**Kick-off: solar lantern in a one-litre preserving jar**

Campers and people with gardens want a light that charges itself by day and lights a table or tent at night. They also want to open the jar and put sand, shells or ornaments in it. We plan 200,000 a year.

**Given**
- Clear one-litre preserving jar from our glassworks: 440 g, body 100 mm across, rim 160.6 mm above the foot.
- Neck 80 ±0.5 mm outside, 74 mm bore. Single right-hand thread, 84.2 mm over the crest, 6.35 mm pitch.
- Round bead below the thread, 84 mm across, centred 16.6 mm under the rim.
- Micro-USB B lead: plug shell 6.9 x 1.8 mm, grip up to 10.6 x 8.5 mm.

**Targets**
- At least 12 hours of light from a full charge.
- Full charge in 6 hours of full sun, or within 7 hours by USB. Solar charging must work in air up to 35 °C.
- Switched with one finger, in the dark, with the jar closed. The switch must stay where it is put while the lantern is carried.
- Stands outdoors in rain without water getting in. No immersion.
- Opens by hand in two turns or fewer, leaving the whole mouth free.
- Carried by hand or hung from a hook with 1.5 kg of sand inside. It must hold twice its full weight without letting go or taking a lasting bend. At least 70 mm of hand room over the lid.
- Stored with the light off, it fits in 150 x 120 mm and 220 mm of height.
- No more than 700 g empty.
- The owner can change the battery with a small screwdriver, breaking nothing.

Processes and suppliers are open.

## Design

**What the jar leaves me**

The glass is fixed, so the lamp has to live in or on a 74 mm mouth. The heaviest lantern is 0.7 kg plus 1.5 kg of sand, about 21.6 N. Twice that is 43 N, and I take 50 N as the proof load, 25 N a side.

I put the lamp where a preserving jar has its sealing disc: a flange on the rim, held by a screw ring, with the electronics hanging in the mouth. The whole lamp lifts out when the ring comes off, so the mouth is free for ornaments.

The stack above the glass is short: 1.5 mm of squeezed seal, 1.2 mm of flange, a 2 mm solar panel, 0.4 mm by which the panel lies sunk, and 0.3 mm of ring. That puts the top at 166 mm. The panel is sunk so that the ring presses on the casing's rim and never on the panel.

**Sun through a 74 mm window**

A lithium cell charges to 4.2 V. Eleven solar strips in series give about 5.5 V at 25 °C. Each loses some 2 mV per kelvin, so at 60 °C about 4.7 V is left, and charger and diode together may drop only 0.5 V. They have to be chosen for that and measured under a hot panel. In series the weakest strip sets the current, so all are equal: 4.4 x 52 mm, about 82 mA each in full sun. Together they make a 51.4 x 52 mm block, 73 mm over its corners, which just shows through the window.

For 12 hours a 600 mAh pouch cell and four warm white LEDs drawing 40 mA together would do: 600/40 = 15 hours. But a six-hour charge would then need 100 mA. The largest square in a 74 mm circle is 52.3 mm, which even without gaps gives 249 mm² a strip, or 89 mA. One row of equal strips cannot reach that here. Strips of equal area but different shapes would fill more of the circle, but I keep one size of strip and take a 400 mAh cell instead, with the four LEDs at 28 mA together: 400/28 = 14.3 hours, for 30% less light.

The cell lies at the bottom of a clear cup, under the circuit board and in its shade, 7.3 mm below the panel. It has 1 mm above it to swell. The board's parts face down round it and the LEDs shine through the cup.

A USB socket on the outside would need a flap that someone leaves open in the rain. I put it inside, at a flat on the board's edge, and the owner lifts the lamp out to use it. Panel and USB each feed the charger through their own diode.

**Switching through a closed lid**

A push button would need a hole through panel and casing, with its own seal. A magnet works through the lid, and its position can be felt in the dark. I put a 5 x 2 mm neodymium disc on a small wire arm that flips over onto a white dot in the panel. The dot is a peg of the casing itself, level with the panel's face.

Below it lies a reed switch, along the line from jar axis to dot. An upright magnet straight over the contacts would send its field mostly across the blades. So it lands 9.5 mm further out and 8.2 mm above them, 12.6 mm away. With 1.2 T remanence its moment is 0.0375 A m², which gives about 2.5 mT along the blades, against roughly 1 mT needed. Flipped out, it is 43 mm away and gives under 0.1 mT. The reed carries only a signal that turns the LED regulator on.

**A handle that doesn't load the lid**

A rigid handle with 70 mm of hand room would stand over 236 mm high, above the 220 mm allowed, so it must fold. Hinged on the ring, it would pull on a thin rolled thread and come away each time the jar is opened. I hang it from a wire collar under the glass bead instead. Seated, the collar's bore is 80 mm under an 84 mm bead, so 2 mm catches on each side.

All the wirework is 2 mm stainless spring wire, type 301. The collar is one length: a hoop, two loops for the handle, and two ends that hook round each other and rise as uprights for the switch arm. That saves a separate bracket and clasp. The hoop is bent 0.7 mm a side too small, so the hooked collar grips the neck.

The uprights stand 0.3 mm a side into the arm's legs, and the hook's pull spreads them further, with an estimated 3 N. Friction is then about 3 N x 0.2 x 2 sides x 3.3 mm = 4 N mm. The arm's weight asks for 0.4 N mm, so it stays where it is left.

The handle needs care. If its eyes could slide inwards freely, the crown would bear 25 N x 48.5 mm / 0.785 mm³ = 1,540 MPa, above the 1,200 MPa or so that I count on. The inner bends of the collar's loops stop the eyes. I then estimate 835 MPa, still to be tested.

**Making 200,000**

The screw ring is 0.3 mm stainless 304, blanked, drawn and pierced, with thread, knurl and hem rolled in. That asks for one thickness, a generous corner and a shallow round thread. The wire parts come off CNC benders as straights and arcs, with their eyes left open where something must enter. The magnet's clip is a strip blanked and folded on a multi-slide, then crimped on.

Casing and cover are polycarbonate, moulded in two-plate tools with nominal 1.2 mm walls and 1° draft. The USB opening is a notch from the cover's rim, so it needs no slide. The seal, of closed-cell silicone sponge, and the foam pad under the cell are die-cut. Jar, panel, cell, magnet, reed and screws are bought.

**Putting it together**

The collar is sprung over the bead and hooked. Clip and magnet go on the arm, the clip's end lip is folded up to shut the magnet in, the arm's bar goes into the uprights' eyes, and these are pinched to a 1.2 mm gap that a 2 mm bar cannot leave. The handle's eyes are closed through the loops.

For the lamp, the panel is bonded into the casing and the seal pushed on from below. The board follows, then the cover with the cell already plugged in, and three 1.7 x 6 mm screws from below. The screws stand at 65°, 180° and 295°, so the pieces fit one way only. The lamp goes on the rim with its dot toward the arm, and the ring goes down.

**Check against the brief**

- Light for 12 hours: met by calculation with a new cell, still to be tested. It is 14.3 hours at 28 mA, or 400 mAh x 3.7 V / 0.11 W = 13.5 hours at the rated power, less a little for the low-voltage cut-off. Twelve hours at that power take 357 mAh, so a cell aged below 89% misses them; its maker must say how soon that comes, and the LED current be set to suit.
- Six hours of full sun: to be tested. A 600 mAh cell would take 600/82 = 7.3 hours before losses. The 400 mAh cell takes 400/82 = 4.9 hours, which leaves 1.1 hours for losses and the final taper.
- USB within 7 hours: 400/110 mA is 3.6 hours plus the final taper; to be tested. So is the largest plug grip, which clears the seal by only about 0.4 mm.
- Solar charging at 35 °C: to be tested. I estimate the cell at 18 K above still air, so the 45 °C limit of an ordinary cell would pause charging at noon above about 27 °C, or 34 °C in a breeze. In 35 °C air the cell reaches 35 + 18 = 53 °C. It is therefore a high-temperature type that may be charged up to 60 °C, and the charger's limit is set to match. That leaves 7 K; the 18 K is still to be measured.
- Switch: one finger works it with the jar closed, as 4 N mm on a 24 mm arm is about 0.2 N. Staying put while carried is missed on the smallest neck: there the side force may fall to 0.5 N, leaving 0.7 N mm against 0.4, so a jolt of under 2 g could move it. So the uprights must be bent to press harder, until the smallest neck too leaves 3 N; how far has to be worked out. On other necks it is to be tested.
- Rain: to be tested. The seal is squeezed 0.5 of 2 mm, 25%, which is as far as I want to go.
- Opening: met. The threads overlap for about one turn.
- Twice full weight: to be tested. I estimate that the collar leaves the bead at about 125 N, or 90 N on the smallest neck.
- Hand room: met, 85 mm.
- Storage: met. Even with the arm straight out it takes about 135 x 107 mm, and with the arm straight up under 200 mm of height.
- Mass: met. I specify 615 g; the pieces add up to about 530 g.
- Battery change: three screws free the cover, and the cell's 40 mm leads let it be laid open to pull the plug. That the old cell peels off its tape without tearing is to be tested. The board is printed with the cell's type, since an ordinary spare would be charged too hot.

Other weak spots: bare glass must be expected to break in a 1 m fall onto a hard floor. That is usual for a preserving jar, and the box warns of it, but a lantern is carried about: whether a warning will do, or the glass needs a guard, is still to be asked of the buyer. The lamp must be set with its dot within about 15° of the arm. The arm's bar has play in its eyes, so with the bar lying low the clip may touch the ring's edge before the dot; I estimate 1.6 mT at the reed with all play against it. A dot 15° off by itself leaves about 1 mT, so with both the light may stay off. Less play alone would leave no margin, so a key for the dot's place must cure that, and has to be worked out. A child could swallow a magnet that drops off, and glue alone may let go, so three folded lips of the clip shut it in against the arm's wire; that they hold in a fall is to be tested. The cover isn't vapour-tight. Its USB notch closes round the socket only to within 0.5 mm, so fine sand may get in, and it will wear the mould's shut-off. The socket needs a foam frame and the board a lacquer; neither is in the model yet. Brightness at the table is still to be judged, at 28 mA.

The model that follows doesn't have the harder-pressing uprights yet. They hold up its release, because on the smallest neck the brief is missed without them.

design.py (build123d, millimetres) builds the pieces and their assembly, and ends with product, the parts list, where each made piece names the folder of its shop programs. Its other words: bodies: what moves as one, the first standing still; joins: how the copies of a body hold; joints: a tree, each at 0 in the pose drawn; holds_by: the pair that keeps a setting, or hand, or load; flexible: thin and springy; stops: copies that meet at the end of a range; cables: drawn only; order: each copy with the way it comes from, and how far; show: about six seconds of the product at work; set: formed after fitting; comes_out: pulls right out; slack: loose by nature, but captive; carries: the load of its use; yearly: how many are made in a year; spec: the ratings, loads, sizes and flows of such a product; lead: screwed in along its way.

FILE: design.py
"""Solar lantern in a one-litre preserving jar, switched by a magnet on a wire arm."""
from math import asin, cos, degrees, radians, sin, tan

from build123d import *


# Jar
HEIGHT = 166  # to the top of the screw ring
BODY_R, NECK_R, HEEL_R = 50, 40, 43
HEEL_Z, SHOULDER_Z, NECK_Z = 20, 120.5, 136.5
BEAD_Z, BEAD_R = 144, 2
FOOT_RIBS, FOOT_RIB_R = 64, 0.4
GLASS, BASE, PUSH_UP = 3, 6, 3  # wall, base and its rise

# Screw ring, 86 across, for this jar's own neck: right-hand preserving-jar thread of 4 turns an inch
SHEET, PITCH = 0.3, 6.35
RING_R, RING_CORNER, FLARE_R = 43, 1.8, 44.5
HEAD_H, RING_H, HEM = 5.3, 16.3, 0.7
KNURLS, KNURL_TOP, KNURL_L, KNURL_R, KNURL_H = 180, 1.9, 3.3, 0.6, 0.35
GROOVE_W, GROOVE_DEPTH = 5.4, 1.7
GROOVE_TOP, GROOVE_START = 6.2, 50  # where the thread begins: under the top, and round from +x
RIDGE_LIFT = 2.2  # the glass thread bears on the upper flank of the ring's
WINDOW_D = 74

# Wirework
WIRE = 2  # spring-hard stainless
COLLAR_R, COLLAR_Z, FRONT_Z = 41, 141.15, 139
COLLAR_GRIP = 0.7  # the hoop is bent so much inside its seat: hooked, it pulls with 15 N and grips the neck
LOOP_IN, LOOP_OUT, LOOP_TOP, LOOP_FOOT = 3, 11.5, 144.5, 133.5  # the handle's pivots stand out from the hoop
DROP_X, DROP_Z, HOOK_X, HOOK_Y, HOOK_Z = 47, 130.5, 52, -9, 127  # clasp
EYE_X, EYE_Y, EYE_Z, EYE_R = 56, 8.5, 171.5, 3.3  # eyes of the uprights
EYE_WRAP, EYE_TAIL = 230, 3.3  # they close to 1.2, so that the arm's bar stays in
BOW_Y, BOW_LEG, BOW_SIDE_R, BOW_SIDE_ARC = 48.5, 33, 120, 25
BOW_NECK, BOW_KNEE, BOW_TILT = 8.5, 22, 9
BOW_EYE_R, BOW_WRAP, BOW_TAIL = 4, 230, 5.5
ARM_L, ARM_BEND, ARM_DROP = 24, 3, 48
ARM_SEAM = 2  # the wire's ends meet inside the clip
ARM_GRIP = 0.3  # the uprights stand so far into the arm's legs; the hook's pull spreads them with 3 N more
CLIP_W, CLIP_SLIT, CLIP_SEAM = 13, 0.6, 0.2
TONGUE_W, TONGUE_L, TONGUE_CORNER, LIP_W = 6, 6.5, 0.8, 3  # lips at the end and both sides shut the magnet in
MAGNET_D, MAGNET_T = 5, 2

# Lamp in the mouth of the jar
PANEL_D, PANEL_T, PANEL_SUNK = 76, 2, 0.4  # sunk under the casing's rim, so that the ring bears on the rim alone
SOLAR_STRIPS, STRIP_W, STRIP_L, STRIP_GAP = 11, 4.4, 52, 0.3  # equal cells in series, 82 mA each
DOT_X, DOT_D, DOT_HOLE = 33.5, 4, 4.6  # the casing's white dot shows through the panel, where the clip must land
WALL, CUP_R, CUP_DEPTH, DRAFT, ROOT_R = 1.2, 36.2, 11.3, 1, 0.5
SPIGOT_R, OPENING_R, CORNER_R = 34.85, 26.5, 0.3
SEAL_BORE, SEAL_T, SEAL_SQUEEZE = 69.5, 2, 0.5
CELL_W, CELL_L, CELL_T, CELL_GAP = 25, 41.5, 5, 1  # pouch cell 502540, in the board's shade, with room to swell
PAD_W, PAD_L, PAD_T, PAD_CORNER = 10, 24, 0.5, 2  # a strip that peels off by hand
BOARD_D, BOARD_T, BOARD_FLAT = 69.2, 1.2, 34.3  # the socket stands at the flat
SCREW_D, SCREW_L, SCREW_HOLE, BOSS_D, PILOT_D, PILOT_L = 1.7, 6, 2, 4, 1.45, 4.2  # tapping screw 1.7 x 6
SCREW_HEAD_D, SCREW_HEAD_H, WELL_D = 3.2, 1.4, 4
SCREWS = PolarLocations(30, 3, 65, 345).locations  # uneven, so that casing, board and cover fit one way only
PORT_W, PORT_H = 8.4, 3.1  # closes round a micro-USB B socket; the plug's grip, 10.6 x 8.5 at most, stays outside
REED_X, REED_SPAN, REED_HOLE = 26.5, 13, 0.7
REED_L, REED_D, REED_LEAD = 7, 1.8, 0.4
PANEL_PADS, PAD_PITCH = (-23, -8), 3.7  # the plus pad; minus lies beside, along x
CELL_PLUG, PLUG_PITCH = (-8, -26.5), 1  # JST SH, 3 poles
LEAD_X, SLACK_X, SLACK_Y = -11, 5, -30  # the cell's leads lie in a loop, so that it is plugged in with the cover laid open

SKIRT_H = RING_H - HEM - SHEET
PANEL_Z = HEIGHT - SHEET - PANEL_SUNK - PANEL_T
FLANGE_Z = PANEL_Z - WALL
RIM_Z = FLANGE_Z - SEAL_T + SEAL_SQUEEZE  # of both the jar and the cover
FLOOR_Z = RIM_Z - CUP_DEPTH + WALL
CELL_Z = FLOOR_Z + PAD_T
PARTS_Z = CELL_Z + CELL_T + CELL_GAP  # the board's parts face down, round the cell
BOARD_Z = PARTS_Z + BOARD_T
BOW_CROWN_R = (BOW_Y - BOW_SIDE_R) / cos(radians(BOW_SIDE_ARC)) + BOW_SIDE_R
BOW_L = BOW_LEG + (BOW_SIDE_R - BOW_CROWN_R) * sin(radians(BOW_SIDE_ARC)) + BOW_CROWN_R
BOW_OFF = BOW_KNEE * tan(radians(BOW_TILT))
BOW_X = BOW_EYE_R - WIRE - 0.15  # the eyes bear sideways on the loops
BOW_LEAN = degrees(asin((BODY_R + WIRE / 2 - BOW_X) / BOW_L) + BOW_OFF / BOW_L)  # the crown rests on the glass
BOW_UP = 180 - degrees(asin((BODY_R + WIRE / 2) / BOW_L))  # from resting to upright; as far again to the other side
ARM_ON = ARM_DROP + 180 + degrees(asin((EYE_Z - PANEL_Z - PANEL_T - SHEET - WIRE / 2) / ARM_L))  # the clip lies on the dot
ARM_DOWN = -30.2  # the crossbar meets an upright
ON_BASE = (Align.CENTER, Align.CENTER, Align.MIN)


def thread(section, top, start, arc, run_in, run_out, depth):
    """The quarter turns of a right-hand thread that winds down from an angle; its ends run out radially by depth."""
    stations = []
    for a in range(0, arc + 1, 10):
        out = max(1 - a / run_in, 1 - (arc - a) / run_out, 0)
        stations.append(Rot(Z=start - a) * Pos(depth * out**2, 0, top - PITCH * a / 360) * Plane.XZ.location * section)
    return [Solid.make_loft([s.wire() for s in stations[k:k + 10]]) for k in range(0, len(stations) - 1, 9)]


def wire(line, d=WIRE):
    with BuildPart() as formed:
        with BuildSketch(Plane(line @ 0, z_dir=line % 0)):
            Circle(d / 2)
        sweep(path=line)
    return formed.part


def bends(*corners):
    """A centre line from a table of x, y, z and bend radius."""
    return FilletPolyline(*[c[:3] for c in corners], radius=[c[3] for c in corners[1:-1]])


def eye(centre, radius, start, arc, tail):
    """An eye parallel to XZ: a curl from an angle, then a straight tail."""
    curl = ThreePointArc(*[Vector(centre) + Vector(radius, 0, 0).rotate(Axis.Y, -start - arc * k) for k in (0, 0.5, 1)])
    Line(curl @ 1, curl @ 1 + (curl % 1) * tail)
    return curl


def make_jar():
    inner, mouth, ridge_z = BODY_R - GLASS, NECK_R - GLASS, RIM_Z - 1.5
    ridge = Pos(NECK_R + 0.2) * Ellipse(1.9, 1.4)
    ridge_start = GROOVE_START - (HEIGHT - GROOVE_TOP + RIDGE_LIFT - ridge_z) * 360 / PITCH
    with BuildPart() as jar:
        with BuildSketch(Plane.XZ):
            with BuildLine():
                outside = FilletPolyline((0, PUSH_UP), (20, PUSH_UP), (29, FOOT_RIB_R), (HEEL_R, FOOT_RIB_R), (BODY_R, HEEL_Z),
                                         (BODY_R, SHOULDER_Z), (NECK_R, NECK_Z), (NECK_R, RIM_Z), radius=[30, 15, 11, 65, 40, 7])
                inside = FilletPolyline((0, PUSH_UP + BASE), (20, PUSH_UP + BASE), (HEEL_R - 1.5, BASE), (inner, HEEL_Z),
                                        (inner, SHOULDER_Z - 1), (mouth, NECK_Z), (mouth, RIM_Z), radius=[60, 7, 55, 37, 10])
                Line(outside @ 0, inside @ 0)
                Line(outside @ 1, inside @ 1)
            make_face()
            with Locations((NECK_R, BEAD_Z)):
                Circle(BEAD_R)  # the collar hangs under this bead
        revolve()
        add(thread(ridge, ridge_z, ridge_start, 450, 30, 30, -1.2))
        heel = outside.edges().sort_by_distance((HEEL_R, 0))[0]
        rib = wire(Plane.XZ.location * heel.trim(0, 0.5), 2 * FOOT_RIB_R)
        with PolarLocations(0, FOOT_RIBS, 180 / FOOT_RIBS):
            add(rib)  # ribbed standing ring
    return jar.part


def ring_head():
    """The top of the drawn cup, with its window. The top face is at z = 0."""
    with BuildPart() as head:
        with Locations((0, 0, -HEAD_H)):
            Cylinder(RING_R, HEAD_H, align=ON_BASE)
        fillet(head.edges().sort_by(Axis.Z)[-1], RING_CORNER)
        offset(amount=-SHEET, openings=head.faces().sort_by(Axis.Z)[0])
        Hole(WINDOW_D / 2)
    return head.part


def ring_edge(*corners, radius):
    """A band of the ring's sheet, through corners (r, z) of its middle line."""
    with BuildPart() as edge:
        with BuildSketch(Plane.XZ):
            with BuildLine():
                FilletPolyline(*corners, radius=radius)
            trace(line_width=SHEET)
        revolve()
    return edge.part


def make_screw_ring():
    wall, root_r, rim, foot = RING_R - SHEET / 2, RING_R + SHEET, FLARE_R - SHEET / 2, SHEET / 2 - RING_H
    clear = GROOVE_DEPTH + 0.1
    ribs = PolarLocations(RING_R + KNURL_H - KNURL_R, KNURLS).locations
    with BuildPart() as head:
        add(ring_head())
        with BuildSketch(Plane.XY.offset(-KNURL_TOP)):
            with Locations(ribs):
                Circle(KNURL_R)
            Circle(wall, mode=Mode.SUBTRACT)
        extrude(amount=-KNURL_L)  # knurl
        with BuildSketch(Plane.XY.offset(-KNURL_TOP - SHEET)):
            with Locations(ribs):
                Circle(KNURL_R - SHEET)
        extrude(amount=2 * SHEET - KNURL_L, mode=Mode.SUBTRACT)  # each rib is hollow behind
    with BuildSketch() as groove:
        with BuildLine():
            root = ThreePointArc((0.6, -1.2), (0, 0), (0.6, 1.2))
            flank = TangentArc(root @ 1, (clear, GROOVE_W / 2), tangent=root % 1)
            mirror(flank, Plane.XZ)
            Line(flank @ 1, (clear, -GROOVE_W / 2))
        make_face()
    with BuildPart() as skirt:
        with Locations((0, 0, -SKIRT_H - SHEET)):
            Cylinder(root_r, SHEET, align=ON_BASE)  # the thread runs into the flare; no radius at its root
        for inset, mode in ((0, Mode.ADD), (SHEET, Mode.SUBTRACT)):  # the outside, then the inside
            with BuildPart(mode=mode):
                with Locations((0, 0, -SKIRT_H - inset)):
                    Cylinder(RING_R - inset, SKIRT_H + inset - HEAD_H, align=ON_BASE)
                section = groove.sketch.moved(Pos(RING_R - inset - GROOVE_DEPTH))
                add(thread(section, -GROOVE_TOP, GROOVE_START, 520, 110, 130, clear), mode=Mode.SUBTRACT)  # rolled thread
    hem = ring_edge((root_r, foot + HEM), (rim, foot + HEM), (rim, foot), (root_r, foot), radius=SHEET)
    return Part(skirt.part.fuse(head.part, hem, glue=True).solids())


def round_neck(radius, first, last, z, bend=None):
    """The corner where the hoop's tangents at two angles meet."""
    x, y, _ = Vector(radius / cos(radians(last - first) / 2), 0).rotate(Axis.Z, (first + last) / 2)
    return x, y, z, bend or radius


def collar_line(wrap=EYE_WRAP):
    """One wire: upright, hook, hoop with two loops, and the other upright; wrap is the angle of the eyes' curl."""
    hoop, post = COLLAR_R - COLLAR_GRIP, EYE_X + EYE_R
    inner, outer = -COLLAR_R - LOOP_IN, -COLLAR_R - LOOP_OUT
    side = [round_neck(hoop, -105, -83, COLLAR_Z, 3), (-0.3, inner, LOOP_TOP, 2.5),
            (0, outer, LOOP_TOP, 4), (0, outer, LOOP_FOOT, 4),  # pivot loop
            (0.5, inner - 0.5, LOOP_FOOT, 3), (1, -hoop - 1.3, FRONT_Z, 2.5), round_neck(hoop, -82, -36, FRONT_Z)]
    neck = [(x, -y, z, r) for x, y, z, r in side[::-1]] + [round_neck(hoop, 105, 255, COLLAR_Z)] + side
    near = [(DROP_X, -5.5, 143, 2.5), (DROP_X, -5, DROP_Z, 5), (58.5, -6.5, DROP_Z, 5.5),  # drops, turns and rises
            (post, -EYE_Y, EYE_Z - 5, 10), (post, -EYE_Y, EYE_Z)]
    far = [(45, 8, 140, 3), (HOOK_X, 2, HOOK_Z, 4),
           (HOOK_X, HOOK_Y, HOOK_Z, 2.4), (HOOK_X, HOOK_Y + 1.7, 132.3, 3), (51, 3.5, 137, 5),  # hooks round the near end
           (post, EYE_Y, EYE_Z - 5, 10), (post, EYE_Y, EYE_Z)]
    with BuildLine() as line:
        bends(*far[::-1], *neck, *near)
        for y in (-EYE_Y, EYE_Y):
            eye((EYE_X, y, EYE_Z), EYE_R, 0, wrap, EYE_TAIL + radians(EYE_WRAP - wrap) * EYE_R)
    return line.wire()


def make_collar():
    return wire(collar_line())


def handle_line(wrap=BOW_WRAP):
    """The bow stands upright on the centres of its eyes; wrap is the angle of their curl."""
    start = 180 - BOW_TILT - degrees(asin(BOW_EYE_R / BOW_NECK))
    neck, turn = Vector(0, 0, BOW_NECK).rotate(Axis.Y, BOW_TILT), radians(BOW_SIDE_ARC)
    with BuildLine() as line:
        for y in (-BOW_Y, BOW_Y):
            curl = eye((0, y, 0), BOW_EYE_R, start, wrap, BOW_TAIL + radians(BOW_WRAP - wrap) * BOW_EYE_R)
            leg = bends(tuple(curl @ 0), (neck.X, y, neck.Z, 8), (BOW_OFF, y, BOW_KNEE, 40), (BOW_OFF, y, BOW_LEG))
            crown = leg @ 1 + Vector(0, (cos(turn) - 1) * y / BOW_Y, sin(turn)) * BOW_SIDE_R
            TangentArc(leg @ 1, crown, tangent=leg % 1)
        ThreePointArc(crown, (BOW_OFF, 0, BOW_L), (BOW_OFF, -crown.Y, crown.Z))
    return line.wire()


def make_handle():
    return wire(handle_line())


def flip_arm_line():
    """A closed frame: its pivot bar runs through both eyes and ties the uprights together."""
    y = EYE_Y + WIRE - ARM_GRIP
    corners = [(ARM_L, -y), (0, -y), (0, y), (ARM_L, y)]
    return FilletPolyline((ARM_L, -ARM_SEAM / 2), *corners, (ARM_L, ARM_SEAM / 2), radius=ARM_BEND).wire()


def make_flip_arm():
    return wire(flip_arm_line())


def make_magnet_clip():
    """A sleeve that joins the ends of the arm's wire, with two tongues and three folded lips that hold the magnet."""
    r = WIRE / 2
    with BuildPart() as clip:
        Cylinder(r + SHEET, CLIP_W, rotation=(90, 0, 0))
        with Locations((-r - SHEET, 0, 0)):
            Box(2 * (r + SHEET), TONGUE_W + 2 * CLIP_SLIT, 2 * WIRE, mode=Mode.SUBTRACT)
            Box(WIRE, CLIP_W, CLIP_SEAM, mode=Mode.SUBTRACT)
        with BuildSketch(Plane.XY.offset(r), Plane.XY.offset(-r - SHEET)) as tongue:
            Rectangle(TONGUE_L, TONGUE_W, align=(Align.MAX, Align.CENTER))
            fillet(tongue.vertices().group_by(Axis.X)[0], TONGUE_CORNER)
        extrude(amount=SHEET)
        with BuildSketch(Plane.XY.offset(-r)):
            with Locations((SHEET / 2 - TONGUE_L, 0)):
                Rectangle(SHEET, LIP_W)
            with Locations((-TONGUE_L / 2, 0)), GridLocations(0, TONGUE_W - SHEET, 1, 2):
                Rectangle(LIP_W, SHEET)
        extrude(amount=WIRE - CLIP_SEAM)  # lips, folded up from one tongue to just short of the other
        Cylinder(r, CLIP_W, rotation=(90, 0, 0), mode=Mode.SUBTRACT)
    return clip.part


def make_magnet():
    with BuildPart() as magnet:
        Cylinder(MAGNET_D / 2, MAGNET_T, align=ON_BASE)
        chamfer(magnet.edges().filter_by(GeomType.CIRCLE), 0.2)
    return magnet.part


def level(part, z):
    """The edges of a part that lie at a height, shortest first."""
    return part.edges().filter_by_position(Axis.Z, z - 0.01, z + 0.01).filter_by(GeomType.CIRCLE).sort_by(SortBy.LENGTH)


def make_casing():
    """The lamp's white top, which carries panel and board. The underside of the flange is at z = 0."""
    seat, top = BOARD_Z - FLANGE_Z, WALL + PANEL_T + PANEL_SUNK
    with BuildPart() as casing:
        with BuildSketch():
            Circle(NECK_R)
        extrude(amount=top, taper=DRAFT)
        with BuildSketch(Plane.XY.offset(WALL)):
            Circle(PANEL_D / 2 + ROOT_R)
        extrude(amount=top, taper=-DRAFT, mode=Mode.SUBTRACT)  # rebate for the panel
        with BuildSketch(Plane.XY.offset(WALL)):
            with Locations((DOT_X, 0)):
                Circle(DOT_D / 2)
        extrude(amount=PANEL_T, taper=DRAFT)  # the dot, in line with the reed switch
        with BuildSketch():
            Circle(SPIGOT_R)
        extrude(amount=seat, taper=DRAFT)  # spigot for seal and cover
        with BuildSketch():
            Circle(SPIGOT_R - WALL)
        extrude(amount=seat, taper=-DRAFT, mode=Mode.SUBTRACT)
        with BuildSketch():
            with Locations(SCREWS):
                Circle(BOSS_D / 2)
        extrude(amount=seat, taper=DRAFT)
        with Locations(Pos(Z=seat)), Locations(SCREWS):
            Cylinder(PILOT_D / 2, PILOT_L, align=ON_BASE, mode=Mode.SUBTRACT)
        fillet(level(casing, 0)[:-1] + level(casing, WALL) + level(casing, seat + PILOT_L), CORNER_R)
        Hole(OPENING_R)
    return casing.part


def cover_outside():
    """The cover before it is hollowed, with the wells of its screws. The rim is at z = 0."""
    with BuildPart() as body:
        with BuildSketch():
            Circle(CUP_R)
        extrude(amount=-CUP_DEPTH, taper=DRAFT)
        fillet(level(body, -CUP_DEPTH), WALL + ROOT_R)
        with BuildSketch(Plane.XY.offset(PARTS_Z - WALL - RIM_Z)):
            with Locations(SCREWS):
                Circle(WELL_D / 2)
        extrude(amount=-CUP_DEPTH, taper=-DRAFT, mode=Mode.SUBTRACT)
    return body.part


def make_cover():
    """The clear cup over LEDs and cell. It is unscrewed from below to change the cell."""
    floor, seat = FLOOR_Z - RIM_Z, PARTS_Z - RIM_Z
    with BuildPart() as cover:
        add(cover_outside())
        with BuildPart(mode=Mode.SUBTRACT) as room:
            with BuildSketch():
                Circle(CUP_R - WALL)
            extrude(amount=floor, taper=DRAFT)
            with BuildSketch(Plane.XY.offset(seat)):
                with Locations(SCREWS):
                    Circle(WELL_D / 2 + WALL)
            extrude(amount=floor - seat, taper=-DRAFT, mode=Mode.SUBTRACT)  # posts press the board on the casing
            fillet(level(room, floor), ROOT_R)
        with Locations(SCREWS):
            Hole(SCREW_HOLE / 2)
        with BuildSketch(Plane.XZ.offset(-BOARD_FLAT)) as port:
            with Locations((0, seat - PORT_H)):
                Trapezoid(PORT_W, PORT_H - seat, 90 + DRAFT, align=(Align.CENTER, Align.MIN))
            fillet(port.vertices().group_by(Axis.Y)[0], ROOT_R)
        extrude(amount=BOARD_FLAT - CUP_R, mode=Mode.SUBTRACT)  # the socket fills this notch, and the spigot shuts it above
    return cover.part


def make_seal():
    with BuildPart() as seal:
        Cylinder(NECK_R, SEAL_T, align=ON_BASE)
        Hole(SEAL_BORE / 2)
    return seal.part


def make_circuit_board():
    with BuildPart() as board:
        Cylinder(BOARD_D / 2, BOARD_T, align=ON_BASE)
        split(bisect_by=Plane.XZ.offset(BOARD_FLAT), keep=Keep.BOTTOM)
        with Locations(SCREWS):
            Hole(SCREW_HOLE / 2)
        with Locations((REED_X, 0)), GridLocations(REED_SPAN, 0, 2, 1):
            Hole(REED_HOLE / 2)
    return board.part


def make_reed_switch():
    """It lies on the board's back. The upright magnet lands over its outer lead, so that the field runs along the blades."""
    x, z, tip = REED_SPAN / 2, REED_D / 2, -BOARD_T - 1
    leads = wire(bends((-x, 0, tip), (-x, 0, z, 0.8), (x, 0, z, 0.8), (x, 0, tip)), REED_LEAD)
    with BuildPart() as reed:
        add(leads)
        with Locations((0, 0, z)):
            Cylinder(REED_D / 2, REED_L, rotation=(0, 90, 0))
    return reed.part


def make_cell_pad():
    with BuildPart() as pad:
        with BuildSketch():
            RectangleRounded(PAD_W, PAD_L, PAD_CORNER)
        extrude(amount=PAD_T)
    return pad.part


def make_cell():
    with BuildPart() as cell:
        Box(CELL_W, CELL_L, CELL_T, align=ON_BASE)
        fillet(cell.edges().filter_by(Axis.Y), 1.5)
    return cell.part


def make_solar_cells():
    with BuildPart() as cells:
        with BuildSketch(Plane.XY.offset(PANEL_T)):
            with GridLocations(STRIP_W + STRIP_GAP, 0, SOLAR_STRIPS, 1):
                Rectangle(STRIP_W, STRIP_L)
        extrude(amount=-0.3)
    return cells.part


def make_solar_panel():
    with BuildPart() as panel:
        Cylinder(PANEL_D / 2, PANEL_T, align=ON_BASE)
        add(make_solar_cells(), mode=Mode.SUBTRACT)
        with Locations((DOT_X, 0)):
            Hole(DOT_HOLE / 2)
    return panel.part


def make_board_screw():
    with BuildPart() as screw:
        Cylinder(SCREW_HEAD_D / 2, SCREW_HEAD_H, align=ON_BASE)
        fillet(screw.edges().sort_by(Axis.Z)[-1], 0.6)
        with Locations((0, 0, SCREW_HEAD_H)), PolarLocations(0, 2, 0, 180):
            Box(SCREW_D, 0.4, SCREW_HEAD_H, mode=Mode.SUBTRACT)  # cross recess
        with Locations((0, 0, -SCREW_L)):
            Cylinder(SCREW_D / 2, SCREW_L, align=ON_BASE)
        chamfer(screw.edges().sort_by(Axis.Z)[0], 0.6)
    return screw.part

if __name__ == "__main__":
    arm = Pos(EYE_X, 0, EYE_Z) * Rot(Y=ARM_DROP)
    screw = make_board_screw()
    assembly = Compound(children=[
        Location() * make_jar(),  # Jar-1
        Pos(Z=HEIGHT) * make_screw_ring(),  # Screw ring-1
        Location() * make_collar(),  # Collar-1
        Pos(BOW_X, 0, LOOP_TOP) * Rot(Y=180 - BOW_LEAN) * make_handle(),  # Handle-1
        arm * make_flip_arm(),  # Flip arm-1
        arm * Pos(ARM_L) * make_magnet_clip(),  # Magnet clip-1
        arm * Pos(ARM_L - (WIRE + MAGNET_D) / 2 - 0.1, 0, -MAGNET_T / 2) * make_magnet(),  # Magnet-1
        Pos(Z=RIM_Z - SEAL_SQUEEZE / 2) * make_seal(),  # Seal-1
        Pos(Z=FLANGE_Z) * make_casing(),  # Casing-1
        Pos(Z=BOARD_Z) * Rot(X=180) * make_circuit_board(),  # Circuit board-1
        Pos(REED_X, 0, BOARD_Z) * make_reed_switch(),  # Reed switch-1
        Pos(Z=RIM_Z) * make_cover(),  # Cover-1
        *[Pos(Z=PARTS_Z - WALL) * place * Rot(X=180) * screw for place in SCREWS],  # Board screw
        Pos(Z=FLOOR_Z) * make_cell_pad(),  # Cell pad-1
        Pos(Z=CELL_Z) * make_cell(),  # Cell-1
        Pos(Z=PANEL_Z) * make_solar_panel(),  # Solar panel-1
        Pos(Z=PANEL_Z) * make_solar_cells(),  # Solar cells-1
    ])

SHEET_STEEL = {"material": "stainless steel 304", "finish": "stainless steel"}
WIREWORK = {"material": "stainless spring steel 301", "finish": "stainless steel"}

PANEL = "round solar panel 5.5 V 0.45 W, 76 x 2 with a hole, epoxy"
UP, DOWN, FORWARD, LEFT, RIGHT = [0, 0, 1], [0, 0, -1], [0, -1, 0], [-1, 0, 0], [1, 0, 0]
ALONG_ARM = [cos(radians(ARM_DROP)), 0, -sin(radians(ARM_DROP))]
ALONG_BOW = [sin(radians(BOW_UP)), 0, cos(radians(BOW_UP))]
CROWN = [BOW_L * ALONG_BOW[0], 0, LOOP_TOP + BOW_L * ALONG_BOW[2]]
PROOF = 50  # newtons
CELL_LEADS = [{"d": 0.8, "finish": f"{colour} pvc",
               "through": [["jar", [LEAD_X - k * PLUG_PITCH, -CELL_L / 2, CELL_Z + CELL_T / 2], FORWARD],
                           *[["jar", [x, SLACK_Y - k * PLUG_PITCH, CELL_Z], RIGHT] for x in (LEAD_X / 2, SLACK_X)],
                           ["jar", [SLACK_X, CELL_PLUG[1] - k * PLUG_PITCH, PARTS_Z - 1.5], LEFT],
                           ["jar", [CELL_PLUG[0] + 2.5, CELL_PLUG[1] - k * PLUG_PITCH, PARTS_Z - 1.5], LEFT]]}
              for k, colour in enumerate(("red", "black", "white"), -1)]
PANEL_LEADS = [{"d": 1, "finish": f"{colour} pvc",  # long enough to solder with the board laid aside
                "through": [["jar", [x, 10, PANEL_Z], DOWN], ["jar", [x, 0, RIM_Z], FORWARD], ["jar", [x, PANEL_PADS[1], BOARD_Z], DOWN]]}
               for x, colour in ((PANEL_PADS[0], "red"), (PANEL_PADS[0] + PAD_PITCH, "black"))]
product = {
    "name": "Solar jar lantern",
    "yearly": 200000,
    "pieces": {
        "Jar": {"bought": "glass preserving jar 1 litre, neck 80 +-0.5, thread 84 x 6.35", "material": "glass", "finish": "clear", "grams": 440},
        "Screw ring": {"folder": "screw_ring", **SHEET_STEEL},
        "Collar": {"folder": "collar", **WIREWORK, "flexible": True, "set": True},  # sprung round the neck; its eyes are closed over the arm
        "Handle": {"folder": "handle", **WIREWORK, "set": True},
        "Flip arm": {"folder": "flip_arm", **WIREWORK},
        "Magnet clip": {"folder": "magnet_clip", **SHEET_STEEL, "set": True},  # crimped on; its end lip is folded up behind the magnet
        "Magnet": {"bought": "MAGNET 5x2"},
        "Seal": {"folder": "seal", "material": "foam", "finish": "black rubber"},  # closed-cell silicone sponge
        "Casing": {"folder": "casing", "material": "PC", "finish": "white plastic"},
        "Cover": {"folder": "cover", "material": "PC", "finish": "clear"},
        "Circuit board": {"folder": "circuit_board", "material": "FR4", "finish": "white plastic"},  # white solder mask
        "Reed switch": {"bought": "reed switch 7 x 1.8, normally open, 7-10 AT, 0.25 A", "material": "glass", "finish": "green glass", "grams": 0.1},
        "Board screw": {"bought": "TAPPING 1.7x6"},
        "Cell pad": {"folder": "cell_pad", "material": "foam", "finish": "grey foam"},  # double-sided foam tape
        "Cell": {"bought": "lithium polymer pouch cell 502540, 3.7 V, 400 mAh, high-temperature type for charging up to 60 C, "
                           "with protection board, 10k B3950 thermistor, 40 mm leads and JST SH plug",
                 "material": "foil pouch, lithium polymer", "finish": "silver foil", "grams": 11},
        "Solar panel": {"bought": PANEL, "material": "fibreglass and epoxy", "finish": "black plastic", "grams": 14},
        "Solar cells": {"bought": PANEL, "material": "silicon", "finish": "dark blue", "grams": 2},
    },
    "bodies": {"jar": [], "ring": ["Screw ring-1"], "handle": ["Handle-1"], "arm": ["Flip arm-1", "Magnet clip-1", "Magnet-1"]},
    "joins": [
        ["Collar-1", "Jar-1", "clamp"],
        ["Magnet clip-1", "Flip arm-1", "crimp"],  # the magnet's glue also runs into the sleeve and locks it
        ["Magnet-1", "Magnet clip-1", "glue"],  # against rattling: the clip's lips hold it without
        ["Solar panel-1", "Casing-1", "glue"],  # silicone round the rebate and the dot keeps rain out
        ["Solar cells-1", "Solar panel-1", "glue"],  # bought as one, the cells cast in its epoxy
        ["Reed switch-1", "Circuit board-1", "solder"],
        ["Cell pad-1", "Cover-1", "glue"],  # by the tape's own adhesive
        ["Cell-1", "Cell pad-1", "glue"],
    ],
    "joints": [
        {"name": "flip", "type": "hinge", "on": "jar", "moves": "arm", "at": [EYE_X, 0, EYE_Z], "axis": FORWARD, "range": [ARM_DOWN, ARM_ON],
         "slack": True, "holds_by": ["Collar-1", "Flip arm-1"]},  # the bar has play in the eyes; their sides press on the legs
        {"name": "carry", "type": "hinge", "on": "jar", "moves": "handle", "at": [0, 0, LOOP_TOP], "axis": FORWARD,
         "range": [0, 2 * BOW_UP], "slack": True, "holds_by": "hand"},
        {"name": "unscrew", "type": "screw", "on": "jar", "moves": "ring", "at": [0, 0, HEIGHT], "axis": UP,
         "pitch": PITCH, "range": [0, 720], "comes_out": True},  # free of the thread after one turn, of the rim after two
    ],
    "stops": [{"joint": "flip", "at": ARM_ON, "between": ["Magnet clip-1", "Casing-1"]},
              {"joint": "flip", "at": ARM_DOWN, "between": ["Flip arm-1", "Collar-1"]},
              {"joint": "carry", "at": 0, "between": ["Handle-1", "Jar-1"]},
              {"joint": "carry", "at": 2 * BOW_UP, "between": ["Handle-1", "Jar-1"]},
              {"joint": "unscrew", "at": 0, "between": ["Screw ring-1", "Casing-1"]}],  # a soft stop: the seal's squeeze ends the turn
    "cables": CELL_LEADS + PANEL_LEADS,
    "carries": [{"on": ["Jar-1"], "newtons": 16}],  # filled with sand
    "spec": {"grams": 615, "volts": 3.7, "watts": 0.11, "run_hours": 12,
             # The proof load of carrying: along the handle, and from both its eyes up against the bead
             "loads": [{"on": "Handle-1", "newtons": PROOF, "way": ALONG_BOW, "at": CROWN},
                       *[{"on": "Collar-1", "newtons": PROOF / 2, "way": UP, "at": [0, y, LOOP_TOP]} for y in (-BOW_Y, BOW_Y)]]},
    "order": [
        {"put": ["Jar-1"]},
        {"put": ["Collar-1"], "from": UP, "travel": 40},  # open over the bead; the hook is then slid down the near upright
        {"group": "switch", "steps": [
            {"put": ["Flip arm-1"]},
            {"put": ["Magnet clip-1"], "from": ALONG_ARM, "travel": 10},
            {"put": ["Magnet-1"], "path": [[-8 * v for v in ALONG_ARM], [10, 0, 10]]}]},
        {"put": ["@switch"], "path": [[0, 0, -9], [-6, 0, 0], [0, 0, 40]]},
        {"put": ["Handle-1"], "path": [[0, 0, 14], [70, 0, 0]]},
        {"group": "lamp", "steps": [
            {"put": ["Casing-1"]},
            {"put": ["Solar panel-1", "Solar cells-1"], "from": UP, "travel": 10},
            {"put": ["Seal-1"], "from": DOWN, "travel": 10},
            {"group": "board", "steps": [
                {"put": ["Circuit board-1"]},
                {"put": ["Reed switch-1"], "from": UP, "travel": 10}]},
            {"put": ["@board"], "from": DOWN, "travel": 10},
            {"group": "cup", "steps": [
                {"put": ["Cover-1"]},
                {"put": ["Cell pad-1"], "from": UP, "travel": 15},
                {"put": ["Cell-1"], "from": UP, "travel": 15}]},
            {"put": ["@cup"], "from": DOWN, "travel": 15},  # with the cell plugged in
            {"put": ["Board screw-1", "Board screw-2", "Board screw-3"], "from": DOWN, "travel": 20}]},
        {"put": ["@lamp"], "from": UP, "travel": 30},  # with its dot toward the flip arm
        {"put": ["Screw ring-1"], "from": UP, "travel": 18, "lead": PITCH, "at": [0, 0, HEIGHT]},
    ],
    "show": [
        {"move": {"flip": ARM_ON}, "seconds": 1.4},
        {"light": True, "seconds": 0.8},
        {"move": {"carry": BOW_UP}, "seconds": 1.4},
        {"move": {"carry": 0}, "seconds": 1.2},
        {"light": False, "seconds": 0.1},
        {"move": {"flip": 0}, "seconds": 1.1},
    ],
}
